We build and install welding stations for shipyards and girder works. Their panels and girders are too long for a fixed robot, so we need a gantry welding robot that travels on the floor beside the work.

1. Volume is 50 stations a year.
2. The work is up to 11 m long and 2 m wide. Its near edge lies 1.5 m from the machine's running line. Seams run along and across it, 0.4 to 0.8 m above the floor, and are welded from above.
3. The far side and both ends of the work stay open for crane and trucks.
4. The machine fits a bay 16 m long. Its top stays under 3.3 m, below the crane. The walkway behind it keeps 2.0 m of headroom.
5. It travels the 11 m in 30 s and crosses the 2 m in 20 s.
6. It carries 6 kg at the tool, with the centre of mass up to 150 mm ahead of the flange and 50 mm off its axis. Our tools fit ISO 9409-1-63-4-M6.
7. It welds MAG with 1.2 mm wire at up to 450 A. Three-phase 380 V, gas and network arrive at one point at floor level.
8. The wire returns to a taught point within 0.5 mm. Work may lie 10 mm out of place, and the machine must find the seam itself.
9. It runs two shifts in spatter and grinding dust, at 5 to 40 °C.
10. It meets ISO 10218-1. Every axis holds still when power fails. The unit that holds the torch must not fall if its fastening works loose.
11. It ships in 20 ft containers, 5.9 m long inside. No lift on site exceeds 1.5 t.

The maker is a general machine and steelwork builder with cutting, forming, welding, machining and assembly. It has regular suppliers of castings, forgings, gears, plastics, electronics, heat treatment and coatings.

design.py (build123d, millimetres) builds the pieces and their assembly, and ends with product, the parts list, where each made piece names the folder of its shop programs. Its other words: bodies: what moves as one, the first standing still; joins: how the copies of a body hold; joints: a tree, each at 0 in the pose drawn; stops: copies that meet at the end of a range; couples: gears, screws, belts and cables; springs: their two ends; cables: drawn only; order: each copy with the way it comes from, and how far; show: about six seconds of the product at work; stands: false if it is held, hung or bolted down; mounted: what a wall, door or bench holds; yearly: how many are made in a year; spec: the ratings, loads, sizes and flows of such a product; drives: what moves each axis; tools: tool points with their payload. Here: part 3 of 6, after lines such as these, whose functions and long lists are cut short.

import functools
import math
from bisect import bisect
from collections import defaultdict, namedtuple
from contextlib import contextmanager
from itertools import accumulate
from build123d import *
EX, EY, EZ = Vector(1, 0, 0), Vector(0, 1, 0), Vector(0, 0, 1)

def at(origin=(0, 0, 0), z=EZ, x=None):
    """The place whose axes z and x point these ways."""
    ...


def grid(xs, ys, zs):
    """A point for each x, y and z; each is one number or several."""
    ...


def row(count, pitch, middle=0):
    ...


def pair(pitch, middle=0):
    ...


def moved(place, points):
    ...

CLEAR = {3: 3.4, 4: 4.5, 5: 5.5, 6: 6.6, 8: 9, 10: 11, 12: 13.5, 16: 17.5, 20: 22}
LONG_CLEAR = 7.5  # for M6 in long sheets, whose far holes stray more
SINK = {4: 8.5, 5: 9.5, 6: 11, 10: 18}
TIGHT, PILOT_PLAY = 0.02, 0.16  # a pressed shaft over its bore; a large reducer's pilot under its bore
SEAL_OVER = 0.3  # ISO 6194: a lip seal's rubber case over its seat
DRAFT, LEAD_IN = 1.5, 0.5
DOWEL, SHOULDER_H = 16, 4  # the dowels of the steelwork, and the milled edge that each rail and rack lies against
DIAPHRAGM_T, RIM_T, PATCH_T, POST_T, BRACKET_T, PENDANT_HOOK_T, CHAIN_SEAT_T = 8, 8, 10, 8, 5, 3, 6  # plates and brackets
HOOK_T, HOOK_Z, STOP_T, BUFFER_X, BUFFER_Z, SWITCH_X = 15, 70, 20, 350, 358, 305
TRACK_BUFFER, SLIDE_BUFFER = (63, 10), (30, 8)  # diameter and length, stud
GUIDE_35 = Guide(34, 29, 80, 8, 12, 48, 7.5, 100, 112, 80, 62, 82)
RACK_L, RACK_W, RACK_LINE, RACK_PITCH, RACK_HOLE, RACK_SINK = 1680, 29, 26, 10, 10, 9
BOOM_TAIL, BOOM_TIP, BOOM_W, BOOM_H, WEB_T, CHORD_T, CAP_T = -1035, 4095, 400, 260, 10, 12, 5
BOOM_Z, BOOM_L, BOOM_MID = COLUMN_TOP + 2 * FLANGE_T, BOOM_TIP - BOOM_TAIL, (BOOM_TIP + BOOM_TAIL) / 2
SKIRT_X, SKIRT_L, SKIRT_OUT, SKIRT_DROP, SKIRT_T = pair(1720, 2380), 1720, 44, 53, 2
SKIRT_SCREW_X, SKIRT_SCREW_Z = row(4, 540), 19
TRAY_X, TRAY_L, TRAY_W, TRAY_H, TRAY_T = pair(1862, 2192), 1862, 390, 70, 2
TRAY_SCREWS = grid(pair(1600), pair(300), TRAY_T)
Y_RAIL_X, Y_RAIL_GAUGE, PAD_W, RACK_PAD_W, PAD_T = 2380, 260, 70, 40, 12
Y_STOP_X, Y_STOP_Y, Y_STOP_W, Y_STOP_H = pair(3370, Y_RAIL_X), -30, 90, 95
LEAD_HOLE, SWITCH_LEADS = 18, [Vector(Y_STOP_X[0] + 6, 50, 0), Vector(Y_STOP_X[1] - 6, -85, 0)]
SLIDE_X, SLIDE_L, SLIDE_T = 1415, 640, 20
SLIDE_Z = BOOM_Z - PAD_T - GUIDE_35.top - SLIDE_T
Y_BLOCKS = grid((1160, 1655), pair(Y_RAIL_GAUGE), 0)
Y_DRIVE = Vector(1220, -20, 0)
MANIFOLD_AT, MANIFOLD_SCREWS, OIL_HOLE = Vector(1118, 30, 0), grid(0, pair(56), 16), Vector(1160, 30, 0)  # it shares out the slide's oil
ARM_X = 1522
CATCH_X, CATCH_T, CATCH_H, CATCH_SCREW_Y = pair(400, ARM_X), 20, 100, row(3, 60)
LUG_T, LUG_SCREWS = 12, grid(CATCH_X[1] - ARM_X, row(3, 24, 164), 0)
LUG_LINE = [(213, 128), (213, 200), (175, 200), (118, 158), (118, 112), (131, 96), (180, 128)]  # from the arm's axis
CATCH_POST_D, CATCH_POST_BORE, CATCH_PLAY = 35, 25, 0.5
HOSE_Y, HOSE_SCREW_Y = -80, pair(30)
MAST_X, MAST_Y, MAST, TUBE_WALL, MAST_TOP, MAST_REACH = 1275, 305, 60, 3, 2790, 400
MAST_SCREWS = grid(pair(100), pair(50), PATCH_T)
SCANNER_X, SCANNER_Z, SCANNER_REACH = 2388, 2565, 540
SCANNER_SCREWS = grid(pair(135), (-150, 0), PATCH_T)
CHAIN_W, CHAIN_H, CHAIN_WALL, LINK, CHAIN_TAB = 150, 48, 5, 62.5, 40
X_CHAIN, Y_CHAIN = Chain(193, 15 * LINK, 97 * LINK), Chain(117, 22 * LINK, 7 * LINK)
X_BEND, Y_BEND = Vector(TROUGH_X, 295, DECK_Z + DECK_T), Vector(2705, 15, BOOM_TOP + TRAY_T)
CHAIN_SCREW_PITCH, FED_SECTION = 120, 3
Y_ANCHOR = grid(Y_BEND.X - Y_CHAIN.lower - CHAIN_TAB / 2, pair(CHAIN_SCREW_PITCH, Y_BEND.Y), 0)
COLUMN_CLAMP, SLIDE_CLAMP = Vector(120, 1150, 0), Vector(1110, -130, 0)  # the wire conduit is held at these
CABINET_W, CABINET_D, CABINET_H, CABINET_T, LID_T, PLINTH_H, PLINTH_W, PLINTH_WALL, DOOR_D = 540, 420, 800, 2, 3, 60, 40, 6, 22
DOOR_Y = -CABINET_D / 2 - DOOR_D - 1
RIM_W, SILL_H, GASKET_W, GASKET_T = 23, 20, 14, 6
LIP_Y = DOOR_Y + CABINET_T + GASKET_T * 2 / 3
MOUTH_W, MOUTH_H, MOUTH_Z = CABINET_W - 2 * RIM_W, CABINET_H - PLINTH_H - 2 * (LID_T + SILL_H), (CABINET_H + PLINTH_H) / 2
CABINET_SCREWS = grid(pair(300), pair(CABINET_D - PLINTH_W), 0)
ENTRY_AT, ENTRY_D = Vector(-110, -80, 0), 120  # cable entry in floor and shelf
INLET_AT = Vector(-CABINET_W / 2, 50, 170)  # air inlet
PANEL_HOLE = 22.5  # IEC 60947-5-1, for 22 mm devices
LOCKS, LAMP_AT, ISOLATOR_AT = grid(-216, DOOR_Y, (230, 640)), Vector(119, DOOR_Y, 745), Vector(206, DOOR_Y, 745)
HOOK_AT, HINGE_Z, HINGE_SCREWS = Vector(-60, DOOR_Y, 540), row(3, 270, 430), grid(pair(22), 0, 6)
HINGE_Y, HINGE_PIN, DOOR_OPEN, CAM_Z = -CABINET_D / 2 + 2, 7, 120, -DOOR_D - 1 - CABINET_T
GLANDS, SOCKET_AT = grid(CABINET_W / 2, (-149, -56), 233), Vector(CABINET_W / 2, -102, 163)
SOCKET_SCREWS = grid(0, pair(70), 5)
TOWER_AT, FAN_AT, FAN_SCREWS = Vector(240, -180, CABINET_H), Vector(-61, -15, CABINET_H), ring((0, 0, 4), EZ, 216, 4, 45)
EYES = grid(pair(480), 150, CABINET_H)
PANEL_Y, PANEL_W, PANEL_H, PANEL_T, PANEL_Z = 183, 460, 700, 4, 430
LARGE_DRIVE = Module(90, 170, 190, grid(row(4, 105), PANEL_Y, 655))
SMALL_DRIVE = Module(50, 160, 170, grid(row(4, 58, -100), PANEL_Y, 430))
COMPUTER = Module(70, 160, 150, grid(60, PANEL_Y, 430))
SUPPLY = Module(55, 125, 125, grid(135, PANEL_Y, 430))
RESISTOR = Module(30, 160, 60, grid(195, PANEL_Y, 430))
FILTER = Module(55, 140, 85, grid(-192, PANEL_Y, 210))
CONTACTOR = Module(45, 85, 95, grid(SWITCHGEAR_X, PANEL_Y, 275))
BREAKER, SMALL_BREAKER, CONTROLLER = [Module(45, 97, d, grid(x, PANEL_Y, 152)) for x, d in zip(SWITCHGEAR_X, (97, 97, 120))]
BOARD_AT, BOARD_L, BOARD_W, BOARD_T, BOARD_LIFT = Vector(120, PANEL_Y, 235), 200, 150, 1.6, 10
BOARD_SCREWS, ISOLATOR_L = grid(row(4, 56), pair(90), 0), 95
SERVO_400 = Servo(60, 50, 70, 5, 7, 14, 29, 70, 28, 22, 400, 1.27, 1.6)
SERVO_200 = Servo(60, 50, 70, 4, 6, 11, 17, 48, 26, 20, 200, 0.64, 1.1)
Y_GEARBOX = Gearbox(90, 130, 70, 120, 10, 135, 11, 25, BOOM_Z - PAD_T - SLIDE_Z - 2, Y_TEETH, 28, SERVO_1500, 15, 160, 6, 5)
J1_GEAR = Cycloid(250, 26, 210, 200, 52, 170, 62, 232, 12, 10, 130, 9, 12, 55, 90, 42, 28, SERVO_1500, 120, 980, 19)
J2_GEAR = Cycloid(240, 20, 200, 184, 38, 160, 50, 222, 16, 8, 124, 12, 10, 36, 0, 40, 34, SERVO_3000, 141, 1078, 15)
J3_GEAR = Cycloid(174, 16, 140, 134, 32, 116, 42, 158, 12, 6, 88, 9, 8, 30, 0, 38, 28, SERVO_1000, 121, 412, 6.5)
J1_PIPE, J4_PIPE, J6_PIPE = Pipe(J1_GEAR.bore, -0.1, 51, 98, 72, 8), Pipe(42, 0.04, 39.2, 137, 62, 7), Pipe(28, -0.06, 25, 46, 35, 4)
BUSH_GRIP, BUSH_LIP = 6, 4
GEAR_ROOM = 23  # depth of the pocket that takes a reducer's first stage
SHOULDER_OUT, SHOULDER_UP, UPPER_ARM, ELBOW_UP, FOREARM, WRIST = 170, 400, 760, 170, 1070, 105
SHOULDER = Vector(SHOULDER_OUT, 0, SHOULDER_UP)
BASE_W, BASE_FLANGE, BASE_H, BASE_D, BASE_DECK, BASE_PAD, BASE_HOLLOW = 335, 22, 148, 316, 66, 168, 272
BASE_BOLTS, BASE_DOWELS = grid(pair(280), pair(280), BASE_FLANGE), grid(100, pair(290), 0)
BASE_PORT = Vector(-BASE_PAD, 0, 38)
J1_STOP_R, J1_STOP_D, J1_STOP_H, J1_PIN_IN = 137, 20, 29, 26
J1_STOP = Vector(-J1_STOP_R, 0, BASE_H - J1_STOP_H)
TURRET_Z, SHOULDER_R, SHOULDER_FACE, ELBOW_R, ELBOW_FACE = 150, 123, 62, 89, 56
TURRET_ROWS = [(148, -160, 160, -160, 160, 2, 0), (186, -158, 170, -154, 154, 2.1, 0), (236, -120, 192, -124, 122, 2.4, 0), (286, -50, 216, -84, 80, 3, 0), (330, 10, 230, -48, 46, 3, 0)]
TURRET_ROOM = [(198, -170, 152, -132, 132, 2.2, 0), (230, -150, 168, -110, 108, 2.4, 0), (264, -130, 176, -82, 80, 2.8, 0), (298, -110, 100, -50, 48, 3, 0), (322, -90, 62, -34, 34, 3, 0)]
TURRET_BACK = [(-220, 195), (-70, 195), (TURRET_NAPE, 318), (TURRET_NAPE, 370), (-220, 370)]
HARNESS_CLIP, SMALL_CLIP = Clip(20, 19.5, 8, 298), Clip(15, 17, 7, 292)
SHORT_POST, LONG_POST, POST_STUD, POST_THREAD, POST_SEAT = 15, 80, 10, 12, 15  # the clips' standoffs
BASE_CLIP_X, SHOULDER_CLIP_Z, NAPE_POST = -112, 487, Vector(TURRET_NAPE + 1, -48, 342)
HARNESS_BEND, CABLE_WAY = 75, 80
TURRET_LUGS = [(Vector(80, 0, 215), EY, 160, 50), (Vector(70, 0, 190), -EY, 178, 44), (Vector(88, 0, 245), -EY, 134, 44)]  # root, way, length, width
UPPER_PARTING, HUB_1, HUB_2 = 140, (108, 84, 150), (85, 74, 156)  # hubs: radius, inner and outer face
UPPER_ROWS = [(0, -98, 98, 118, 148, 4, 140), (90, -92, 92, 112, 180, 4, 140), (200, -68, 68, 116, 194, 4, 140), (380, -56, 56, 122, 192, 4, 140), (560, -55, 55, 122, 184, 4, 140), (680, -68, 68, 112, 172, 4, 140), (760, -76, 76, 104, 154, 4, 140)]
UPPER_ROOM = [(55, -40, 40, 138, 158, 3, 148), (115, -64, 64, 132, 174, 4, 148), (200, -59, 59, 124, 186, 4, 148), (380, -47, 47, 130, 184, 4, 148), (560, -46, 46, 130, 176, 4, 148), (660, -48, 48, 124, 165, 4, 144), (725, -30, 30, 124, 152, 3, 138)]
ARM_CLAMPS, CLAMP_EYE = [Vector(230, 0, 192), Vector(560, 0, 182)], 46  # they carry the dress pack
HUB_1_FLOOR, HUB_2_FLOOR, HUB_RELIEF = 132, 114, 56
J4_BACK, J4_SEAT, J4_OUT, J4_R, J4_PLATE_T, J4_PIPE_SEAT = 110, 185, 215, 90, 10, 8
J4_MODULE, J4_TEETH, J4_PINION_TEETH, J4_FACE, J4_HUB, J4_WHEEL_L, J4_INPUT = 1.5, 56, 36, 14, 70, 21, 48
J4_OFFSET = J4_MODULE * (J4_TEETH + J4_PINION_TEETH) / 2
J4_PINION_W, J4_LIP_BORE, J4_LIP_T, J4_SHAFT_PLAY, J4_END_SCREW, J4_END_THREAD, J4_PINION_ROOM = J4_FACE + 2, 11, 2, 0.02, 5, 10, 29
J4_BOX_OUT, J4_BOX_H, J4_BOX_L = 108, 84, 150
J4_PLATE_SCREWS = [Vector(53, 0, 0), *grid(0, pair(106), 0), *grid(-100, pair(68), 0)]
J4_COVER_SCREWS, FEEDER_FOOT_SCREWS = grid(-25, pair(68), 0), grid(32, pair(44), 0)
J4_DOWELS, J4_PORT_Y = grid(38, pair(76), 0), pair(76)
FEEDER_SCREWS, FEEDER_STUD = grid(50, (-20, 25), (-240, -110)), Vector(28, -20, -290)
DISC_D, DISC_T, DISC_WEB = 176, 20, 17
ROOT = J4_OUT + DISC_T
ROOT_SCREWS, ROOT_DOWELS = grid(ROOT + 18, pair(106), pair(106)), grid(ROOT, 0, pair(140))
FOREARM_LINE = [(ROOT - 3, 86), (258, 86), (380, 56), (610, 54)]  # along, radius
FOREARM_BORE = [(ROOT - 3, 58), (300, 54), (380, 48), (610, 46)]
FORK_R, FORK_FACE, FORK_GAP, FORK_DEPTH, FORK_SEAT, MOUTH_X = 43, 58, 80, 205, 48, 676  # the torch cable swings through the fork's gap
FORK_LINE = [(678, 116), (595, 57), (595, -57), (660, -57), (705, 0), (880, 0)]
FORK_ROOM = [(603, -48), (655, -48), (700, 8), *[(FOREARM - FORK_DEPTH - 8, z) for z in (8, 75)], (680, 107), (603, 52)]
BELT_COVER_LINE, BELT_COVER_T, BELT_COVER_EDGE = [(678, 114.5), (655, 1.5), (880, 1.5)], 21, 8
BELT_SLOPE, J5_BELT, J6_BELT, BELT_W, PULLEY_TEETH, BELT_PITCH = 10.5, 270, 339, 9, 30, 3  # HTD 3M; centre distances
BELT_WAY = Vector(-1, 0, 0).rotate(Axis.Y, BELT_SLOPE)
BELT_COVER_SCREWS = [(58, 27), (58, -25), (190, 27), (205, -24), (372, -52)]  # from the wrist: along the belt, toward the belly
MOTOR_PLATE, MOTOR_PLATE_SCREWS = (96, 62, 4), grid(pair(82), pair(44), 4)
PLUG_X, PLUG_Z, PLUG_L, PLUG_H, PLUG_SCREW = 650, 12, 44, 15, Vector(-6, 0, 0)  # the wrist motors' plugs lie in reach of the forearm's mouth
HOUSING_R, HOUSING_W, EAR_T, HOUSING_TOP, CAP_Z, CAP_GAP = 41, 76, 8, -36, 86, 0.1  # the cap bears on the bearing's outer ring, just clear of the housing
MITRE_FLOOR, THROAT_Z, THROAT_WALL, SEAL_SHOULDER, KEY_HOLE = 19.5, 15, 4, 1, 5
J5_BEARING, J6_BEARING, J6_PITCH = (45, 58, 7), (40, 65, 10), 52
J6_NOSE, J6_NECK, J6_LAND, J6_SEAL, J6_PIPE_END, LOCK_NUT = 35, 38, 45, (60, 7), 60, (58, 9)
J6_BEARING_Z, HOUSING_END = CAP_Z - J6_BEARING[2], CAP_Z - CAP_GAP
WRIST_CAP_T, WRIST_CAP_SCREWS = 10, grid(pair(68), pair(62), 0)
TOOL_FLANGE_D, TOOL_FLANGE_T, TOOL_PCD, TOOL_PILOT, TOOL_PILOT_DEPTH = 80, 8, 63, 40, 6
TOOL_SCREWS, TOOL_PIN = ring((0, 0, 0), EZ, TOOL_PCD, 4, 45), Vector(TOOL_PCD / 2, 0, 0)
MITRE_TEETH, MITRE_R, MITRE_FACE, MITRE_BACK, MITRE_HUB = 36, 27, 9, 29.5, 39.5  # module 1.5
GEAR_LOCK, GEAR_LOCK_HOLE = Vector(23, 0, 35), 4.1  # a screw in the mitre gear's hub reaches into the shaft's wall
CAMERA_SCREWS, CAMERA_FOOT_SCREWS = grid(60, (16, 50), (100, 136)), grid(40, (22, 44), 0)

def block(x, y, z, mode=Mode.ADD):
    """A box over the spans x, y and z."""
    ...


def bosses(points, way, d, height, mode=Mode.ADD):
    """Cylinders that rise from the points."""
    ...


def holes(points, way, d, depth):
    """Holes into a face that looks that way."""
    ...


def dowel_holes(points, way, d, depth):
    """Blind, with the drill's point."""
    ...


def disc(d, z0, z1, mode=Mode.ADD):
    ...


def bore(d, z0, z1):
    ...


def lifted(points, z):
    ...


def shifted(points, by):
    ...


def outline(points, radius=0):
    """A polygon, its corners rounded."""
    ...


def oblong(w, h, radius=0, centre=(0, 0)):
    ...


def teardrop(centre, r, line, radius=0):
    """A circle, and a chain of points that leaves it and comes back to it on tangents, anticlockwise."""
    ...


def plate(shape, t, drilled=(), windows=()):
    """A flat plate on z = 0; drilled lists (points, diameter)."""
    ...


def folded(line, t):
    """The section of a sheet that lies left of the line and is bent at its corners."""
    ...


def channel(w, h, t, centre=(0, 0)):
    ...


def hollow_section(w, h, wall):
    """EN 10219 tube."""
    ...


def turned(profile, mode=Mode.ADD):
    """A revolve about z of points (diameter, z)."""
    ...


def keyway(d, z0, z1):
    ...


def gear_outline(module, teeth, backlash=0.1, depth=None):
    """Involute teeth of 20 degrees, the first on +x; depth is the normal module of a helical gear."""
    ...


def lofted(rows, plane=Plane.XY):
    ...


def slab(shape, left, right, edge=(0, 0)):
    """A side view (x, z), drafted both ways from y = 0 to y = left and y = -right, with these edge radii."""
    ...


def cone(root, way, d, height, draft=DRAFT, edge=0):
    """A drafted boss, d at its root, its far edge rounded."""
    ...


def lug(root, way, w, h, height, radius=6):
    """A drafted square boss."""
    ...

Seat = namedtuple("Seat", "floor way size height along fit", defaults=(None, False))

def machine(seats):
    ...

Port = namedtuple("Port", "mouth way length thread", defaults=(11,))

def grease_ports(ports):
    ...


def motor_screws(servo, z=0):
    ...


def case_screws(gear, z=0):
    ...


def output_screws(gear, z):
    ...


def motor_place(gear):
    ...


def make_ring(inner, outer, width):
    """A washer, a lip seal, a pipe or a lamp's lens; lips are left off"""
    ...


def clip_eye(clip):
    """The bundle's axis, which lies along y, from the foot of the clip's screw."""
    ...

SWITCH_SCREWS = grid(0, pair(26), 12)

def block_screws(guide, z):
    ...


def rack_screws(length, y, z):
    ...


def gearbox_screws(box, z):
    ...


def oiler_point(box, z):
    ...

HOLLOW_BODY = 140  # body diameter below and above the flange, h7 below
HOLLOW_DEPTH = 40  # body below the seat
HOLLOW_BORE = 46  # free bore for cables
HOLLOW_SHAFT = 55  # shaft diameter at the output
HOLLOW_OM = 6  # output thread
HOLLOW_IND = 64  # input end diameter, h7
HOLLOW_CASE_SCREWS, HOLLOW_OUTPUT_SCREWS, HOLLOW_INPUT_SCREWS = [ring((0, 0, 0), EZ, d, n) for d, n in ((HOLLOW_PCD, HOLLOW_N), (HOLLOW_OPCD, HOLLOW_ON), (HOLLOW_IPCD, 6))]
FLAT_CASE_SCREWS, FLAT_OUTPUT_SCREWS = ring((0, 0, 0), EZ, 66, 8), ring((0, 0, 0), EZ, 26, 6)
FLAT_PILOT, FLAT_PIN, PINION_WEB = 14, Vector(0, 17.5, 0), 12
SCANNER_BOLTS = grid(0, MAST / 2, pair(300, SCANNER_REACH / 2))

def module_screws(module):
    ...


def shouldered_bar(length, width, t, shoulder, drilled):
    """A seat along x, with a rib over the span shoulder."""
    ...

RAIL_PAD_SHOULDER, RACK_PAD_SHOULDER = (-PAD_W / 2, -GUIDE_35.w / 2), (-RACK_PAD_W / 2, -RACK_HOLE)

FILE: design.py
def make_rack_pad():
    return shouldered_bar(RACK_L, RACK_PAD_W, PAD_T, RACK_PAD_SHOULDER, [(rack_screws(RACK_L, 0, 0), 8)])


Y_BUFFER, Y_SWITCH = grid((-22, 24), SLIDE_Z + SLIDE_T / 2 - BOOM_Z, 0)


def make_slide_stop():
    return plate(oblong(Y_STOP_W, Y_STOP_H, 0, (0, -Y_STOP_H / 2)), STOP_T, [([Y_BUFFER], SLIDE_BUFFER[1]), (shifted(SWITCH_SCREWS, Y_SWITCH), 4)])


def make_boom_skirt():
    side = BOOM_W / 2 + SKIRT_T
    with BuildPart() as part:
        extrude(Plane.YZ * folded([(BOOM_W / 2 + SKIRT_OUT, -SKIRT_DROP), (BOOM_W / 2 + SKIRT_OUT, 2), (side, 2), (side, 30)], SKIRT_T), SKIRT_L / 2, both=True)
        holes(grid(SKIRT_SCREW_X, side, SKIRT_SCREW_Z), EY, LONG_CLEAR, SKIRT_T)
    return part.part


def make_chain_tray():
    with BuildPart() as part:
        extrude(Plane.YZ * channel(TRAY_W, TRAY_H, TRAY_T), TRAY_L / 2, both=True)
        holes(TRAY_SCREWS + shifted(Y_ANCHOR, (-TRAY_X[1], 0, TRAY_T)), EZ, LONG_CLEAR, TRAY_T)
    return part.part


def make_scanner_foot():
    return plate(oblong(165, 215, 6, (0, -62)), PATCH_T, [(SCANNER_SCREWS, CLEAR[10]), (grid(0, BOOM_Z + BOOM_H / 2 - SCANNER_Z, 0), LEAD_HOLE)])


def make_scanner_arm():
    with BuildPart() as part:
        extrude(hollow_section(MAST, MAST, TUBE_WALL), SCANNER_REACH)
        holes(shifted(SCANNER_BOLTS, -EY * MAST), -EY, CLEAR[6], TUBE_WALL)
        holes(SCANNER_BOLTS, EY, 13, TUBE_WALL)  # the screws go in through these
    return part.part


def make_scanner_cap():
    return plate(oblong(95, 95, 6, (0, 17.5)), CAP_T)


# ---------------------------------------------------------------- Slide

SLIDE_BOLTS = [b + p for b in Y_BLOCKS for p in block_screws(GUIDE_35, 0)]
ARM_MOUNT = at((ARM_X, 0, 0), -EZ, -EY)
Y_GEARBOX_AT = Pos(Y_DRIVE) * Rot(0, 0, 45)


def make_slide_plate():
    """Faced on both sides; the Y drive shifts in its hole to set the mesh, and drops out with its pinion."""
    with BuildSketch() as shape:
        add(oblong(SLIDE_L, BOOM_W, 8, (SLIDE_X, 0)))
        add(oblong(140, 200, 8, (MAST_X, MAST_Y - 55)))
    drilled = [(SLIDE_BOLTS + grid(CATCH_X, CATCH_SCREW_Y, 0), CLEAR[10]), (moved(ARM_MOUNT, BASE_BOLTS), 16), (moved(ARM_MOUNT, BASE_DOWELS), 12),
               (moved(Y_GEARBOX_AT, [*gearbox_screws(Y_GEARBOX, 0), oiler_point(Y_GEARBOX, 0)]) + shifted(MAST_SCREWS, (MAST_X, MAST_Y, 0)), 8),
               ([SLIDE_CLAMP, *shifted(MANIFOLD_SCREWS, MANIFOLD_AT)], 6), ([Y_DRIVE], Y_GEARBOX.spigot + 3), ([OIL_HOLE], CLEAR[20])]
    with BuildPart() as part:
        add(plate(shape.sketch, SLIDE_T, drilled))
        holes(SLIDE_BOLTS, -EZ, SINK[10], 11)
    return part.part


def make_catch_plate():
    """Hangs under the slide, along y; its lugs reach under the arm's base."""
    with BuildPart() as part:
        block(pair(CATCH_T), pair(BOOM_W), (-CATCH_H, 0))
        holes(grid(0, CATCH_SCREW_Y, 0), EZ, 10, 22)
        holes(grid(0, [side * p.Y for side in (-1, 1) for p in LUG_SCREWS] + [HOSE_Y + s for s in HOSE_SCREW_Y], -CATCH_H), -EZ, 8, 20)
    return part.part


def make_catch_lug():
    """A key reaches the base's screw through it."""
    return plate(outline(LUG_LINE, 4), LUG_T, [(LUG_SCREWS, CLEAR[8]), (BASE_BOLTS[-1:], CATCH_POST_BORE)])


CATCH_POST_L = CATCH_H - BASE_FLANGE - CATCH_PLAY


def make_catch_post():
    return make_ring(CATCH_POST_BORE, CATCH_POST_D, CATCH_POST_L)


HOSE_EYE, HOSE_EYE_D = Vector(55, 0, -90), 48


def make_hose_bracket():
    """The welding cables and hoses hang from the eye in its lower flange."""
    with BuildPart() as part:
        extrude(Plane.YZ.offset(-15) * folded([(32, 0), (-45, 0), (-45, HOSE_EYE.Z), (32, HOSE_EYE.Z)], BRACKET_T), 105)
        extrude(Plane.XZ * outline([(-15, -15), (20, -75), (20, -95), (-15, -95)]), 60, both=True, mode=Mode.SUBTRACT)
        holes(grid(0, HOSE_SCREW_Y, 0), EZ, CLEAR[8], BRACKET_T)
        holes([(HOSE_EYE.X, 0, 0)], EZ, HOSE_EYE_D, 95)
        holes(grid(72, -45, pair(30, HOSE_EYE.Z / 2)), -EY, 11, BRACKET_T)
    return part.part


MAST_H = MAST_TOP - SLIDE_Z - SLIDE_T - PATCH_T


def make_mast_foot():
    return plate(oblong(130, 84, 5), PATCH_T, [(MAST_SCREWS, CLEAR[8]), (grid(0, 0, 0), 14)])


def make_mast():
    with BuildPart() as part:
        extrude(hollow_section(MAST, MAST, TUBE_WALL), MAST_H)
    return part.part


def make_mast_arm():
    with BuildPart() as part:
        extrude(hollow_section(MAST, MAST, TUBE_WALL), MAST_REACH)
    return part.part


CHAIN_SEAT_AT = Vector(MAST_X, Y_BEND.Y, MAST_TOP + MAST)
LID_SCREWS = grid(-40, pair(100), 78)


def make_chain_seat():
    with BuildPart() as part:
        extrude(Plane.XZ * folded([(-40, 92), (-40, 0), (130, 0)], CHAIN_SEAT_T), 80, both=True)
        holes(grid(Y_BEND.X - Y_CHAIN.upper - CHAIN_TAB / 2 - MAST_X, pair(CHAIN_SCREW_PITCH), CHAIN_SEAT_T), EZ, 6, CHAIN_SEAT_T)
        holes(LID_SCREWS, -EX, 6, CHAIN_SEAT_T)
    return part.part


def make_chain_lid():
    with BuildPart() as part:
        extrude(Plane.XZ * folded([(70, 100), (-42, 100), (-42, 66)], TRAY_T), 80, both=True)
        holes(LID_SCREWS, EX, CLEAR[6], TRAY_T)
    return part.part


# ---------------------------------------------------------------- Cabinet

def plinth(length, drilled=()):
    with BuildPart() as part:
        extrude(Plane.YZ * hollow_section(PLINTH_W, PLINTH_H, PLINTH_WALL), length / 2, both=True)
        if drilled:
            holes(drilled, -EZ, 6, PLINTH_WALL)
    return part.part


def make_plinth_front():
    return plinth(CABINET_W, grid([p.X for p in CABINET_SCREWS[::2]], 0, -PLINTH_H / 2))


def make_plinth_side():
    return plinth(CABINET_D - 2 * PLINTH_W)


def make_cabinet_floor():
    return plate(oblong(CABINET_W, CABINET_D, 4), LID_T, [([ENTRY_AT], ENTRY_D)])


def make_cabinet_roof():
    return plate(oblong(CABINET_W, CABINET_D, 4), LID_T, [([FAN_AT], 150), (shifted(FAN_SCREWS, FAN_AT), CLEAR[4]), ([TOWER_AT], PANEL_HOLE), (EYES, CLEAR[8])])


HINGES = [at((CABINET_W / 2, HINGE_Y, z), EX) for z in HINGE_Z]
PENDANT_GLAND = Vector(-CABINET_W / 2, -149, 233)


def make_cabinet_shell():
    w, d = CABINET_W / 2, CABINET_D / 2
    half = [(MOUTH_W / 2 + CABINET_T, LIP_Y), (MOUTH_W / 2 + CABINET_T, -d), (w, -d), (w, d)]
    with BuildPart() as part:
        extrude(Plane.XY.offset(PLINTH_H + LID_T) * folded([*half, *[(-x, y) for x, y in half[::-1]]], CABINET_T), CABINET_H - PLINTH_H - 2 * LID_T)
        holes(GLANDS, EX, PANEL_HOLE, CABINET_T)
        holes([PENDANT_GLAND], -EX, PANEL_HOLE, CABINET_T)
        holes([SOCKET_AT], EX, 34, CABINET_T)
        holes(moved(at(SOCKET_AT, EX), lifted(SOCKET_SCREWS, 0)) + grid(w, HINGE_Y + HINGE_SCREWS[1].X, HINGE_Z), EX, CLEAR[4], CABINET_T)
        with Locations(*grid(-w, pair(90, INLET_AT.Y), row(8, 14, INLET_AT.Z))):
            Box(3 * CABINET_T, 76, 5, mode=Mode.SUBTRACT)
    return part.part


def make_cabinet_sill():
    """It carries the lip along the floor and, turned over, along the roof."""
    with BuildPart() as part:
        extrude(Plane.YZ * folded([(LIP_Y, -CABINET_T), (-CABINET_D / 2, -CABINET_T), (-CABINET_D / 2, -SILL_H)], CABINET_T), MOUTH_W / 2, both=True)
    return part.part


def make_door_gasket():
    outer, inner = [oblong(MOUTH_W + CABINET_T + w, MOUTH_H + CABINET_T + w, 4) for w in (GASKET_W, -GASKET_W)]
    return plate(outer, GASKET_T, windows=[inner])


def make_cabinet_door():
    """A pan, folded on all four sides."""
    height, corner = CABINET_H - PLINTH_H, 2 * CABINET_T + 1
    middle = CABINET_H - height / 2
    with BuildPart() as part:
        extrude(Plane.XY.offset(middle) * channel(CABINET_W, DOOR_D, CABINET_T, (0, DOOR_Y)), height / 2 - corner, both=True)
        extrude(Plane((0, 0, middle), x_dir=EZ, z_dir=-EX) * channel(height, DOOR_D, CABINET_T, (0, DOOR_Y)), CABINET_W / 2 - corner, both=True)
        holes([*LOCKS, LAMP_AT, ISOLATOR_AT], -EY, PANEL_HOLE, CABINET_T)
        holes(moved(at(HOOK_AT, -EY), lifted(HOOK_SCREWS, 0)), -EY, CLEAR[4], CABINET_T)
        holes(grid(CABINET_W / 2, HINGE_Y + HINGE_SCREWS[0].X, HINGE_Z), EX, CLEAR[4], CABINET_T)
    return part.part


def hinge_half(side, knuckles):
    block((6.2 * side, 18 * side), pair(44), (0, 6))
    for y0, y1 in knuckles:
        block((0, 7 * side), (y0, y1), (0, 6))
        bosses([(0, y0, HINGE_PIN)], EY, 12, y1 - y0)
    holes([HINGE_SCREWS[side > 0]], EZ, CLEAR[4], 6)


def make_hinge_leaf():
    """The half on the cabinet, with the pin and the lug that stops the door."""
    with BuildPart() as part:
        block((0, 13), (10, 22), (6, 22))
        with Locations(Pos(0, 0, HINGE_PIN) * Rot(0, DOOR_OPEN, 0)):
            block(pair(80), pair(60), (-40, 6 - HINGE_PIN), Mode.SUBTRACT)
        hinge_half(1, [(-22, -10), (10, 22)])
        bosses([(0, -22, HINGE_PIN)], EY, 5.9, 44)
    return part.part


def make_hinge_wing():
    with BuildPart() as part:
        hinge_half(-1, [pair(19.9)])
        holes([(0, 22, HINGE_PIN)], EY, 6, 44)
    return part.part


HOOK_SCREWS = grid(pair(90), 33, PENDANT_HOOK_T)


def make_pendant_hook():
    """The tongue goes into the pendant's grip; the wide flange above backs the pendant behind its stop button."""
    with BuildPart() as part:
        extrude(Plane.YZ * folded([(16, 65), (0, 65), (0, 0), (51, 0), (51, 30)], PENDANT_HOOK_T), 65, both=True)
        for side in (-1, 1):
            block((30 * side, 65 * side), (0, 20), (0, 65), Mode.SUBTRACT)
        holes(HOOK_SCREWS, EZ, CLEAR[4], PENDANT_HOOK_T)
    return part.part


MODULES = {"Large servo drive": LARGE_DRIVE, "Small servo drive": SMALL_DRIVE, "Motion computer": COMPUTER, "Power supply": SUPPLY, "Braking resistor": RESISTOR, "Mains filter": FILTER, "Contactor": CONTACTOR, "Circuit breaker": BREAKER,
           "Small breaker": SMALL_BREAKER, "Safety controller": CONTROLLER}


def make_mounting_panel():
    """A hat section, spot welded to the back wall."""
    w, back = PANEL_W / 2, CABINET_D / 2 - CABINET_T - PANEL_T
    with BuildPart() as part:
        extrude(Plane.XY.offset(PANEL_Z) * folded([(-w - 25, back), (-w, back), (-w, PANEL_Y), (w, PANEL_Y), (w, back), (w + 25, back)], PANEL_T), PANEL_H / 2, both=True)
        holes([p for m in MODULES.values() for place in m.places for p in moved(at(place, -EY), lifted(module_screws(m), 0))], -EY, 4, PANEL_T)
        holes(moved(at(BOARD_AT, -EY), BOARD_SCREWS), -EY, 3, PANEL_T)
    return part.part


def make_safety_board():
    return plate(oblong(BOARD_L, BOARD_W), BOARD_T, [(BOARD_SCREWS, 3.2)])


# ---------------------------------------------------------------- Arm: castings

J1_SEAT = at((0, 0, TURRET_Z), -EZ)
J2_SEAT = at(SHOULDER - EY * SHOULDER_FACE, -EY)
J3_SEAT = at(-EY * ELBOW_FACE, -EY)
J4_AXIS = at((0, 0, ELBOW_UP), EX)
UPRIGHT = Plane((0, 0, 0), x_dir=EZ, z_dir=EY)
BASE_FLOOR = TURRET_Z - J1_GEAR.out_h
BASE_POST = Vector(BASE_CLIP_X, HARNESS_CLIP.screw, BASE_DECK)
SHOULDER_POST = Vector(LONG_POST + clip_eye(HARNESS_CLIP).Z, HARNESS_CLIP.screw, SHOULDER_CLIP_Z)

BASE_SEATS = [
    Seat((0, 0, 0), -EZ, (BASE_W + 30, BASE_W + 30, 30), 8),
    Seat((0, 0, BASE_DECK), -EZ, 160, 6),
    Seat((0, 0, BASE_H), EZ, BASE_D + 20, 6),
    Seat((0, 0, BASE_FLOOR), EZ, J1_GEAR.out, 6),
    Seat((0, 0, BASE_DECK - 1), EZ, CABLE_WAY, BASE_FLOOR - BASE_DECK + 1),
    Seat(BASE_POST, -EZ, POST_SEAT, 6),
    *[Seat(p, EZ, CATCH_POST_D + 2, 16) for p in BASE_BOLTS],
    Seat(J1_STOP, EZ, J1_STOP_D + 2, 4),
    Seat(BASE_PORT, -EX, (130, 100, 12), 10),
    Seat(BASE_PORT + EX * 46, -EX, 36, 46),
]


def base_hollow():
    return cone((0, 0, -4), EZ, BASE_HOLLOW, BASE_DECK + 1, 5, 14)


@functools.cache
def base_casting():
    with BuildPart() as part:
        extrude(Plane.XY.offset(-4) * oblong(BASE_W, BASE_W, 26), BASE_FLANGE + 7, taper=DRAFT)
        fillet(part.faces().sort_by(Axis.Z)[-1].edges(), 4)
        add(cone((0, 0, 0), EZ, BASE_D + 8, BASE_H + 3))
        loft([Plane.XY.offset(z) * oblong(w, w, r) for z, w, r in ((BASE_FLANGE, 326, 112), (45, 316, 134), (85, 308, 150))])  # the corners' flare
        add(lug((-BASE_PAD + 21, 0, -4), EZ, 50, 110, 76))
        add(lug((BASE_W / 2 - 16, 0, 0), EZ, 30, 32, 48, 4))  # zero mark
        add(base_hollow(), mode=Mode.SUBTRACT)
        add(cone((0, 0, BASE_H + 3), -EZ, 302, BASE_H - BASE_FLOOR - 1, 4, 12), mode=Mode.SUBTRACT)
        add(cone((J1_STOP.X, 0, BASE_FLOOR), EZ, 38, J1_STOP.Z + 2 - BASE_FLOOR))
    return part.part


def make_arm_base():
    with BuildPart() as part:
        add(base_casting())
        machine(BASE_SEATS)
        holes(BASE_BOLTS, EZ, CLEAR[16], BASE_FLANGE)
        holes(BASE_DOWELS, -EZ, 12, 16)
        holes([J1_STOP], EZ, 16, 28)
        holes([BASE_POST], -EZ, 6, POST_THREAD)
        holes(output_screws(J1_GEAR, BASE_FLOOR), EZ, CLEAR[J1_GEAR.out_screw], BASE_FLOOR - BASE_DECK)
        holes(moved(at(BASE_PORT, -EX, EZ), lifted(SOCKET_SCREWS, 0)), -EX, 4, 12)
    return part.part


def turret_back():
    return slab(outline(TURRET_BACK), 165, 165)


def turret_cup():
    return cone(SHOULDER + EY * 61, -EY, 204, 80, 3, 8) + cone(SHOULDER + EY * 61, EY, 204, 30, 3)


@functools.cache
def turret_skin():
    with BuildPart() as part:
        add(lofted(TURRET_ROWS, UPRIGHT))
        add(slab(teardrop((SHOULDER_OUT, SHOULDER_UP), SHOULDER_R, [(10, 300), (10, 156), (150, 156)]), 60, SHOULDER_FACE + 3, (12, 0)))
        for root, way, length, width in TURRET_LUGS:
            add(lug(root, way, width + 8, width + 8, length))
    return part.part


@functools.cache
def turret_casting():
    with BuildPart() as part:
        add(turret_skin())
        add(turret_back(), mode=Mode.SUBTRACT)
        add(lofted(TURRET_ROOM, UPRIGHT), mode=Mode.SUBTRACT)
        add(turret_cup(), mode=Mode.SUBTRACT)
    return part.part


def drive_seats(place, gear, pad):
    """The pocket for a cycloidal reducer and, from the other side, its motor's face, pilot and shaft hole."""
    way, motor = Plane(place).z_dir, (place * motor_place(gear)).position
    wall = gear.motor_z - GEAR_ROOM
    return [Seat(place.position - way * GEAR_ROOM, way, gear.spigot, GEAR_ROOM, fit=True), Seat(motor, -way, pad, 9),
            Seat(motor + way * 5, -way, gear.servo.spigot, 5, fit=True), Seat(motor + way * (wall + 1), -way, gear.sleeve + 6, wall - 4)]


TURRET_SEATS = [
    Seat((0, 0, TURRET_Z), -EZ, 345, 8),
    *drive_seats(J1_SEAT, J1_GEAR, (116, 116, 12)),
    Seat((0, 0, TURRET_Z + GEAR_ROOM + J1_PIPE.width), -EZ, J1_PIPE.seal, J1_PIPE.width, fit=True),
    Seat((0, 0, 200), -EZ, J1_PIPE.d + 3, 200 - TURRET_Z - GEAR_ROOM - J1_PIPE.width),
    Seat(J2_SEAT.position, -EY, 256, 38),
    *drive_seats(J2_SEAT, J2_GEAR, 172),
]
POST_SEATS = [Seat(SHOULDER_POST, -EX, POST_SEAT, 20), Seat(NAPE_POST, -EX, POST_SEAT, 4)]


def drive_holes(place, gear):
    way = Plane(place).z_dir
    holes(moved(place, case_screws(gear)), way, gear.screw, 2.5 * gear.screw)
    holes(moved(place * motor_place(gear), motor_screws(gear.servo)), -way, gear.servo.screw, 18)


TURRET_CLAMPS = grid(-108, pair(164), TURRET_Z) + grid(-72, pair(216), TURRET_Z)  # they hold it on the mill, and drain it
TURRET_PORTS = [*[Port(way * 158 + EZ * 166, way, 56) for way in (EY, -EY)], Port(SHOULDER + Vector(0, -46.5, SHOULDER_R - 1), EZ, 25)]
J1_PIN = Vector(J1_STOP_R, 0, TURRET_Z)


def make_turret():
    with BuildPart() as part:
        add(turret_casting())
        machine(TURRET_SEATS + POST_SEATS)
        holes([SHOULDER_POST, NAPE_POST], -EX, 6, POST_THREAD)
        drive_holes(J1_SEAT, J1_GEAR)
        drive_holes(J2_SEAT, J2_GEAR)
        holes(TURRET_CLAMPS, -EZ, CLEAR[6], 50)
        holes([J1_PIN], -EZ, DOWEL, J1_PIN_IN + 2)
        grease_ports(TURRET_PORTS)
    return part.part

UPPER_HUBS = [(0, HUB_1, HUB_1_FLOOR, J2_GEAR, SHOULDER_FACE), (UPPER_ARM, HUB_2, HUB_2_FLOOR, J3_GEAR, ELBOW_FACE)]
UPPER_SEATS = [seat for x, (r, inner, outer), floor, gear, face in UPPER_HUBS for seat in (
    Seat((x, 0, inner), -EZ, 2 * r + 12, 8),
    Seat((x, 0, face + gear.out_h - 6), -EZ, gear.nose + 6, face + gear.out_h - 6 - inner),
    Seat((x, 0, face + gear.out_h), -EZ, gear.out, 6),
    Seat((x, 0, floor), EZ, gear.out_pcd + 22, 5))]
CLAMP_SEATS = [Seat(p, EZ, 30, 6) for p in ARM_CLAMPS]


def upper_recesses(top):
    return [cone((x, 0, top), -EZ, gear.out + (top - floor) / 7, top - floor - 3, 4, 4) + cone((x, 0, floor + 3), -EZ, HUB_RELIEF, 4, 30) for x, hub, floor, gear, face in UPPER_HUBS]


@functools.cache
def upper_arm_skin():
    with BuildPart() as part:
        add(lofted(UPPER_ROWS))
        for x, (r, inner, outer), floor, gear, face in UPPER_HUBS:
            add(cone((x, 0, UPPER_PARTING), EZ, 2 * r, outer - UPPER_PARTING, edge=8))
            add(cone((x, 0, UPPER_PARTING), -EZ, 2 * r, UPPER_PARTING - inner + 3))
            add(cone((x, 0, inner - 3), EZ, gear.out - 6, face + gear.out_h - inner, 5, 5), mode=Mode.SUBTRACT)
            add(cone((x, 0, face + gear.out_h - 3), EZ, HUB_RELIEF, 4, 30), mode=Mode.SUBTRACT)
    return part.part


@functools.cache
def upper_arm_casting():
    with BuildPart() as part:
        add(upper_arm_skin())
        add(upper_recesses(220), mode=Mode.SUBTRACT)
        add(lofted(UPPER_ROOM), mode=Mode.SUBTRACT)
    return part.part


def make_upper_arm():
    with BuildPart() as part:
        add(upper_arm_casting())
        machine(UPPER_SEATS + CLAMP_SEATS)
        holes(ARM_CLAMPS, EZ, 6, 10)
        for x, hub, floor, gear, face in UPPER_HUBS:
            holes(shifted(output_screws(gear, floor), (x, 0, 0)), EZ, CLEAR[gear.out_screw], floor - face - gear.out_h)
            holes([(x, 0, floor)], EZ, 8, floor - face - gear.out_h)  # grease port
    return part.part


ELBOW_SEATS = [
    Seat(J3_SEAT.position, -EY, 2 * ELBOW_R + 8, 8),
    *drive_seats(J3_SEAT, J3_GEAR, 112),
    Seat((J4_SEAT, 0, ELBOW_UP), EX, 2 * J4_R + 14, 8),
    Seat((J4_SEAT - HOLLOW_DEPTH - 2, 0, ELBOW_UP), EX, HOLLOW_BODY, HOLLOW_DEPTH + 2, fit=True),
    Seat((J4_BACK, -26, ELBOW_UP), -EX, (190, 128, 20), 10),
    Seat((J4_SEAT - HOLLOW_DEPTH - 1, 0, ELBOW_UP), -EX, 92, J4_SEAT - HOLLOW_DEPTH - 1 - J4_BACK),
    Seat((J4_BACK + J4_PINION_ROOM, -J4_OFFSET, ELBOW_UP), -EX, 62, J4_PINION_ROOM),
]
J4_CORE, ELBOW_WINDOW = 84, Seat((40, 14, -26), EX, 25, 70)
ELBOW_PORTS = [Port(Vector(1 - ELBOW_R, -41, 0), -EX, 20)]
ELBOW_CLAMPS, ELBOW_CLAMP_L = moved(J4_AXIS, lifted([HOLLOW_CASE_SCREWS[k] for k in (1, 4, 11)], J4_SEAT)), 60  # three of the reducer's holes run on, to hold it on the mill


def elbow_cup():
    return cone(EY * 51, -EY, 128, 66, 3, 4) + cone(EY * 51, EY, 128, 25, 3)


@functools.cache
def elbow_skin():
    with BuildPart() as part:
        add(slab(teardrop((0, 0), ELBOW_R - 3, [(184, 84), (184, 150), (118, 150), (118, 94)]), 50, 40, (18, 8)))
        add(cone(-EY * 20, -EY, 2 * ELBOW_R, ELBOW_FACE - 17))
        add(cone((0, 0, 0), -EY, 2 * ELBOW_R + 2, 34, edge=2))
        revolve(Plane.XZ * outline([(J4_BACK - 3, ELBOW_UP), (J4_SEAT + 3, ELBOW_UP), (J4_SEAT + 3, ELBOW_UP + J4_R), (J4_BACK + 35, ELBOW_UP + J4_R), (J4_BACK - 3, ELBOW_UP + 60)]), Axis((0, 0, ELBOW_UP), EX))
        add(lug((J4_BACK + 25, 0, ELBOW_UP), -EY, 62, J4_BOX_H + 8, J4_BOX_OUT))
        add(cone((104, 51, 62), -EY, 46, 50, 5, 8), mode=Mode.SUBTRACT)
    return part.part


@functools.cache
def elbow_casting():
    with BuildPart() as part:
        add(elbow_skin())
        add(elbow_cup(), mode=Mode.SUBTRACT)
        holes([(J4_SEAT + 3, 0, ELBOW_UP)], EX, J4_CORE, J4_SEAT - J4_BACK + 12)
    return part.part


def make_elbow():
    with BuildPart() as part:
        add(elbow_casting())
        machine([*ELBOW_SEATS, ELBOW_WINDOW])
        drive_holes(J3_SEAT, J3_GEAR)
        holes(moved(J4_AXIS, lifted(HOLLOW_CASE_SCREWS, J4_SEAT)), EX, 6, 20)
        holes(moved(J4_AXIS, lifted(J4_PLATE_SCREWS, J4_BACK)), -EX, 5, 16)
        dowel_holes(moved(J4_AXIS, lifted(J4_DOWELS, J4_BACK)), -EX, 6, 12)
        holes(ELBOW_CLAMPS, EX, CLEAR[4], ELBOW_CLAMP_L)
        grease_ports(ELBOW_PORTS)
    return part.part


def belt_side(side, y, along=0):
    """A place on the fork's side (1: left, J6; -1: right, J5): z looks out, x runs along the belt from the wrist."""
    return at(Vector(FOREARM, side * y, 0) + BELT_WAY * along, EY * side, BELT_WAY)


def belt_cover_screws(side, y):
    return moved(belt_side(side, y), [(a, side * b, 0) for a, b in BELT_COVER_SCREWS])


BELTS = {-1: J5_BELT, 1: J6_BELT}
MOTOR_PLUGS = {side: at((PLUG_X, -side * (FORK_FACE - 8), PLUG_Z), EY * side) for side in BELTS}
FOREARM_SEATS = [seat for side, belt in BELTS.items() for seat in (
    Seat((855, side * FORK_FACE, 30), EY * side, (545, 200, 12), 6),
    Seat((FOREARM, side * FORK_SEAT, 0), EY * side, 73, FORK_FACE - FORK_SEAT),
    Seat((FOREARM, side * (FORK_GAP / 2 - 1), 0), EY * side, 58, FORK_SEAT - FORK_GAP / 2 + 1, fit=True),
    Seat(belt_side(side, FORK_SEAT, belt).position, EY * side, (68, 62, 6), FORK_FACE - FORK_SEAT, BELT_WAY),
    Seat((ROOT - 12, -side, 0), EY * side, (24, 200, 10), 90),
    *[Seat((ROOT + 68, side * 44, z), EY * side, (100, 64, 10), 40) for z in pair(134)])]


def about_x(line):
    revolve(outline([(line[0][0], 0), *line, (line[-1][0], 0)]), Axis.X)


@functools.cache
def forearm_skin():
    with BuildPart() as part:
        about_x(FOREARM_LINE)
        fillet([e for e in part.edges().filter_by(GeomType.CIRCLE) if FOREARM_LINE[0][0] + 1 < e.arc_center.X < FOREARM_LINE[-1][0] - 1], 120)
        add(slab(teardrop((FOREARM, 0), FORK_R, FORK_LINE, 20), FORK_FACE + 3, FORK_FACE + 3))
    return part.part


@functools.cache
def forearm_room():
    """The bore, the motors' room in the belly, and the mouth at which the torch cable comes out."""
    with BuildPart() as part:
        about_x(FOREARM_BORE)
        extrude(Plane.XZ * outline(FORK_ROOM, 8), FORK_FACE - 8, both=True)
        extrude(Plane.XY.offset(-90) * oblong(76, 52, 14, (MOUTH_X, 0)), 110)
    return part.part


def fork_gap():
    with BuildPart() as part:
        extrude(oblong(2 * FORK_DEPTH, FORK_GAP, 12, (FOREARM, 0)), 100, both=True)
    return part.part


@functools.cache
def forearm_casting():
    with BuildPart() as part:
        add(forearm_skin())
        add([forearm_room(), fork_gap()], mode=Mode.SUBTRACT)
    return part.part


def make_forearm():
    with BuildPart() as part:
        add(forearm_casting())
        machine(FOREARM_SEATS)
        holes(ROOT_SCREWS, EX, CLEAR[8], 18)
        dowel_holes(ROOT_DOWELS, -EX, 6, 12)
        for side, belt in BELTS.items():
            holes(moved(belt_side(side, FORK_SEAT), FLAT_CASE_SCREWS), EY * side, 3, FORK_SEAT - FORK_GAP / 2)
            holes(moved(belt_side(side, FORK_FACE, belt), lifted(MOTOR_PLATE_SCREWS, 0)), EY * side, 4, 8)
            holes(belt_cover_screws(side, FORK_FACE), EY * side, 4, 13)
            holes(moved(MOTOR_PLUGS[side], [PLUG_SCREW]), EY * side, CLEAR[4], 8)
    return part.part


# ---------------------------------------------------------------- Arm: J4

GEAR_PLATE_SEATS = [Seat(EZ * (J4_PLATE_T - J4_PIPE_SEAT), EZ, J4_PIPE.d, J4_PIPE_SEAT, fit=True), Seat(-EZ * 0.5, EZ, J4_PIPE.d - 3, J4_PLATE_T - J4_PIPE_SEAT + 0.5),
                    Seat((-J4_OFFSET, 0, -0.5), EZ, SERVO_400.spigot, J4_PLATE_T + 0.5, fit=True)]
GEAR_PLATE_MOUTHS = [Seat(Vector(seat.floor) + EZ * 1.5, -EZ, seat.size, 1, fit=True) for seat in GEAR_PLATE_SEATS[1:]]
GEAR_PLATE_PORTS = [Port(p, -EZ, J4_PLATE_T) for p in grid(0, J4_PORT_Y, 0)]


def make_gear_plate():
    """Closes the J4 gear case and carries the motor; z = 0 is the motor's side."""
    with BuildPart() as part:
        with BuildSketch() as shape:
            Circle(61)
            add(oblong(J4_BOX_OUT, J4_BOX_H, 6, (-J4_BOX_OUT / 2, 0)))
            fillet([v for v in shape.vertices() if -60 < v.X < -30], 10)
        extrude(amount=J4_PLATE_T)
        machine(GEAR_PLATE_SEATS + GEAR_PLATE_MOUTHS)
        grease_ports(GEAR_PLATE_PORTS)
        holes(J4_DOWELS, -EZ, 6, J4_PLATE_T)
        holes(shifted(motor_screws(SERVO_400), (-J4_OFFSET, 0, 0)), -EZ, SERVO_400.screw, J4_PLATE_T)
        holes(J4_PLATE_SCREWS, -EZ, CLEAR[5], J4_PLATE_T)
        holes(J4_PLATE_SCREWS, -EZ, SINK[5], 5.5)
        holes(J4_COVER_SCREWS, -EZ, 4, J4_PLATE_T)
        holes(FEEDER_FOOT_SCREWS, -EZ, 6, J4_PLATE_T)
    return part.part


def cable_pipe(pipe):
    return make_ring(pipe.bore, pipe.d + pipe.over, pipe.length)


def make_j1_pipe():
    return cable_pipe(J1_PIPE)


def make_j4_pipe():
    return cable_pipe(J4_PIPE)


def make_j6_pipe():
    return cable_pipe(J6_PIPE)


def make_pipe_seal(pipe):
    return make_ring(pipe.d + pipe.over, pipe.seal + SEAL_OVER, pipe.width)


def make_pipe_bush(pipe):
    """A rounded lip over a pipe's end, which lies on z = 0."""
    with BuildPart() as part:
        disc(pipe.d + 7, -BUSH_GRIP, BUSH_LIP)
        bore(pipe.bore - 1, 0, BUSH_LIP)
        fillet(part.faces().sort_by(Axis.Z)[-1].inner_wires()[0].edges(), BUSH_LIP - 1)
        bore(pipe.d + pipe.over - 2 * TIGHT, -BUSH_GRIP, 0)
    return part.part


def make_inner_bush(pipe):
    """A rounded lip in a pipe's end, which lies on z = 0."""
    with BuildPart() as part:
        disc(pipe.bore + 2 * TIGHT, -BUSH_GRIP, 0)
        disc(pipe.d, 0, BUSH_LIP)
        bore(pipe.bore - 2, -BUSH_GRIP, BUSH_LIP)
        fillet(part.faces().sort_by(Axis.Z)[-1].inner_wires()[0].edges(), BUSH_LIP / 2)
        chamfer(part.faces().sort_by(Axis.Z)[0].outer_wire().edges(), LEAD_IN)
    return part.part


def make_j4_wheel():
    """Its hub is screwed to the input end of the hollow reducer, at z = J4_WHEEL_L."""
    with BuildPart() as part:
        extrude(gear_outline(J4_MODULE, J4_TEETH), J4_FACE)
        disc(J4_HUB, J4_FACE, J4_WHEEL_L + 3)
        bore(HOLLOW_IND, J4_WHEEL_L, J4_WHEEL_L + 3)
        bore(HOLLOW_BORE, 0, J4_WHEEL_L)
        holes(HOLLOW_INPUT_SCREWS, -EZ, CLEAR[4], J4_WHEEL_L)
    return part.part


def make_j4_pinion():
    with BuildPart() as part:
        extrude(gear_outline(J4_MODULE, J4_PINION_TEETH), J4_PINION_W)
        bore(J4_LIP_BORE, 0, J4_PINION_W)
        bore(SERVO_400.shaft, 0, J4_PINION_W - J4_LIP_T)
        keyway(SERVO_400.shaft, 0, J4_PINION_W)
    return part.part


def make_motor_cover():
    """The box over the J4 motor; it stands on the gear plate and points to -z."""
    w = J4_BOX_OUT - 32
    with BuildPart() as part:
        extrude(oblong(w, J4_BOX_H, 8, (w / 2 - J4_BOX_OUT, 0)), -J4_BOX_L)
        fillet(part.faces().sort_by(Axis.Z)[0].edges(), 6)
        for p in J4_COVER_SCREWS:
            extrude(oblong(22, 14, 4, (p.X - 4, p.Y)), -5)
        extrude(oblong(w - 6, J4_BOX_H - 6, 5, (w / 2 - J4_BOX_OUT, 0)), 3 - J4_BOX_L, mode=Mode.SUBTRACT)
        holes(J4_COVER_SCREWS, EZ, CLEAR[4], 5)
        holes([(-J4_OFFSET, 0, -J4_BOX_L)], -EZ, 26, 3)
    return part.part


def make_feeder_bracket():
    with BuildPart() as part:
        extrude(Plane.XZ * folded([(55, -270), (55, 0), (22, 0)], BRACKET_T), 38, both=True)
        holes(FEEDER_FOOT_SCREWS, EZ, CLEAR[6], BRACKET_T)
        holes(FEEDER_SCREWS, -EX, CLEAR[6], BRACKET_T)
    return part.part


J4_SEAL_TOP, CENTRING_BORE, CENTRING_PILOT, CENTRING_PRESSED = 13, HOLLOW_SHAFT + 1.5, HOLLOW_SHAFT + 5 - 0.04, J4_PIPE.seal + 0.05
CENTRING_PROFILE = [(CENTRING_PILOT - 0.6, -0.9), (CENTRING_PILOT, -0.6), (CENTRING_PILOT, 0), (CENTRING_PRESSED, 0), (CENTRING_PRESSED, 5.5)]
DISC_BACK = [(170, -15), (170, 0), (J4_PIPE.seal + 2, 0), (J4_PIPE.seal, 1), (J4_PIPE.seal, J4_SEAL_TOP), (J4_PIPE.d + 2, J4_SEAL_TOP)]
DISC_FRONT = [(104, DISC_T), (104, DISC_WEB), (J4_PIPE.d + 2, DISC_WEB)]
DISC_RIM = [(DISC_D - 1, -15), (DISC_D, -14.5), (DISC_D, DISC_T - 2), (DISC_D - 4, DISC_T)]


def make_forearm_disc():
    """Sits on the J4 reducer's output; its skirt covers the reducer's screws."""
    with BuildPart() as part:
        turned(DISC_RIM + DISC_FRONT + DISC_BACK[::-1])
        holes(lifted(HOLLOW_OUTPUT_SCREWS, DISC_WEB), EZ, CLEAR[HOLLOW_OM], DISC_WEB)
        holes([(p.Y, p.Z, DISC_T) for p in ROOT_SCREWS], EZ, 8, 16.5)
        holes([(p.Y, p.Z, DISC_T) for p in ROOT_DOWELS], EZ, 6, DISC_T)
    return part.part


def make_centring_ring():
    """Pressed into the forearm's disc behind the seal; it centres the disc in the recess of the J4 reducer's output."""
    with BuildPart() as part:
        turned([*CENTRING_PROFILE, *[(CENTRING_BORE, CENTRING_PROFILE[k][1]) for k in (-1, 0)]])
    return part.part


# ---------------------------------------------------------------- Arm: wrist

def make_motor_plate():
    """Its slots let the belt be tightened."""
    slots = [oblong(8, CLEAR[4], 2, p) for p in MOTOR_PLATE_SCREWS]
    return plate(oblong(*MOTOR_PLATE[:2], 5), MOTOR_PLATE[2], [(grid(0, 0, 0), SERVO_200.spigot + 0.4), (motor_screws(SERVO_200), SERVO_200.screw)], slots)


def belt_pockets(side):
    depth = BELT_COVER_T - 3
    return [Seat(belt_side(side, FORK_FACE + depth, along).position, -EY * side, size, depth, BELT_WAY)
            for along, size in ((BELTS[side] / 2 - 11, (BELTS[side] + 22, 38, 16)), (BELTS[side], (MOTOR_PLATE[0] + 6, MOTOR_PLATE[1] + 4, 6)))]


def belt_cover(side):
    rim = teardrop((FOREARM, 0), FORK_R - 1.5, BELT_COVER_LINE, 18)
    with BuildPart() as part:
        extrude(Plane.XZ.offset(-side * FORK_FACE) * rim, BELT_COVER_T, dir=EY * side)
        fillet(part.faces().sort_by(Axis((0, 0, 0), EY * side))[-1].edges(), BELT_COVER_EDGE)
        machine(belt_pockets(side))
        holes(belt_cover_screws(side, FORK_FACE + BELT_COVER_T), EY * side, CLEAR[4], BELT_COVER_T)
        holes(belt_cover_screws(side, FORK_FACE + BELT_COVER_T), EY * side, SINK[4], 4)
    return part.part


def make_left_belt_cover():
    return belt_cover(1)


def make_right_belt_cover():
    return belt_cover(-1)


def wrist_side():
    with BuildSketch() as shape:
        Circle(HOUSING_R)
        add(oblong(2 * HOUSING_R, 10, 0, (0, HOUSING_TOP - 5)), mode=Mode.SUBTRACT)
        add(oblong(2 * HOUSING_R, HOUSING_END, 0, (0, HOUSING_END / 2)))
    return Plane.XZ * shape.sketch


J5_BEARING_SEAT = Seat(EY * MITRE_FLOOR, EY, J5_BEARING[1], HOUSING_W / 2 - MITRE_FLOOR, fit=True)
J5_OUTPUT = at(-EY * HOUSING_W / 2, -EY, -EX)
THROAT_Y = (EAR_T - HOUSING_W / 2, MITRE_FLOOR - THROAT_WALL)
THROAT = Seat((0, sum(THROAT_Y) / 2, THROAT_Z), -EZ, (2 * HOUSING_R + 26, THROAT_Y[1] - THROAT_Y[0], 12), THROAT_Z - HOUSING_TOP)
KEY_HOLES = moved(at(EY * MITRE_FLOOR, EY), FLAT_OUTPUT_SCREWS)  # a straight key reaches the J5 output's screws through these, which are then plugged
J6_BEARING_SEAT = Seat(EZ * J6_BEARING_Z, EZ, J6_BEARING[1], HOUSING_END - J6_BEARING_Z, fit=True)
J6_SHOULDER = Seat(EZ * MITRE_FLOOR, EZ, LOCK_NUT[0] + 1.5, J6_BEARING_Z - MITRE_FLOOR)
PIPE_SEAL_SEAT = Seat(EZ * (THROAT_Z + SEAL_SHOULDER), EZ, J6_PIPE.seal, MITRE_FLOOR - THROAT_Z - SEAL_SHOULDER, fit=True)
PIPE_WAY = Seat(PIPE_SEAL_SEAT.floor + EZ, -EZ, J6_PIPE.d + 2, SEAL_SHOULDER + 1)
WRIST_PORTS = [Port(way * HOUSING_R + EZ * 48, way, 16, 15) for way in (EX, -EX)]
SEAL_SEAT = Seat(EZ * (WRIST_CAP_T - J6_SEAL[1]), EZ, *J6_SEAL, fit=True)
CAP_BORE = Seat(-EZ, EZ, J6_PITCH + 3, WRIST_CAP_T - J6_SEAL[1] + 1)


def make_wrist_housing():
    """The closed grease room of the mitre gears: a blind bore on the J5 axis (y) meets that of J6 (z) round the corner of the torch cable's throat."""
    with BuildPart() as part:
        extrude(wrist_side(), HOUSING_W / 2, both=True)
        machine([J5_BEARING_SEAT, J6_BEARING_SEAT, J6_SHOULDER, PIPE_SEAL_SEAT, THROAT, PIPE_WAY])
        holes(KEY_HOLES, EY, KEY_HOLE, THROAT_WALL)
        holes([J5_OUTPUT.position], -EY, FLAT_PILOT, EAR_T)
        holes(moved(J5_OUTPUT, FLAT_OUTPUT_SCREWS), -EY, CLEAR[4], EAR_T)
        holes(moved(J5_OUTPUT, [FLAT_PIN]), -EY, 4, EAR_T)
        holes(lifted(WRIST_CAP_SCREWS, HOUSING_END), EZ, 4, 14)
        grease_ports(WRIST_PORTS)
    return part.part


def make_wrist_cap():
    with BuildPart() as part:
        extrude(oblong(2 * HOUSING_R, HOUSING_W, 4), WRIST_CAP_T)
        machine([SEAL_SEAT, CAP_BORE])
        holes(WRIST_CAP_SCREWS, -EZ, CLEAR[4], WRIST_CAP_T)
    return part.part


J6_SEAT, J6_STEP, J6_SLIP, J6_THREAD = J6_BEARING[0] + 0.01, MITRE_HUB + 0.5, J6_NOSE - 0.04, (J6_BEARING_Z - LOCK_NUT[1] - 2, J6_BEARING_Z + 1)
SHAFT_OUTSIDE = [(J6_NOSE - 1, 22), (J6_SLIP, 23), (J6_SLIP, J6_STEP), (J6_NECK, J6_STEP), (J6_NECK, J6_THREAD[0]), (J6_BEARING[0], J6_THREAD[0] + 1), (J6_BEARING[0], J6_THREAD[1]),
                 (J6_SEAT, J6_THREAD[1]), (J6_SEAT, CAP_Z), (J6_LAND - 1, CAP_Z), (J6_LAND, CAP_Z + 1), (J6_LAND, WRIST - TOOL_FLANGE_T), (TOOL_FLANGE_D, WRIST - TOOL_FLANGE_T), (TOOL_FLANGE_D, WRIST)]
SHAFT_RECESS = [(TOOL_PILOT + 2 * LEAD_IN, WRIST), (TOOL_PILOT, WRIST - LEAD_IN), (TOOL_PILOT, WRIST - TOOL_PILOT_DEPTH), (J6_PIPE.bore, WRIST - TOOL_PILOT_DEPTH)]
SHAFT_BORE = [(J6_PIPE.d + 2 * LEAD_IN, 22), (J6_PIPE.d, 22 + LEAD_IN), (J6_PIPE.d, J6_PIPE_END), (J6_PIPE.bore, J6_PIPE_END)]


def make_hollow_shaft():
    with BuildPart() as part:
        turned(SHAFT_OUTSIDE + SHAFT_RECESS + SHAFT_BORE[::-1])
        holes(lifted([*TOOL_SCREWS, TOOL_PIN], WRIST), EZ, 6, TOOL_FLANGE_T)
        holes([GEAR_LOCK], EX, GEAR_LOCK_HOLE, 12)
    return part.part


def make_camera_bracket():
    with BuildPart() as part:
        extrude(Plane.XZ.offset(-33) * folded([(30, 0), (60, 0), (60, 150)], BRACKET_T), 25, both=True)
        holes(CAMERA_FOOT_SCREWS, -EZ, CLEAR[5], BRACKET_T)
        holes(CAMERA_SCREWS, EX, 4, BRACKET_T)
    return part.part


# ---------------------------------------------------------------- Where each copy goes, in the order of assembly

PLACES, BODIES, JOINS, JOINTS, COUPLES, DRIVES = defaultdict(list), defaultdict(list), [], [], [], []
STEPS = [[]]


def numbers(v):
    return [round(c, 5) for c in Vector(v)]


def direction(place, way):
    return (place * Pos(way)).position - place.position
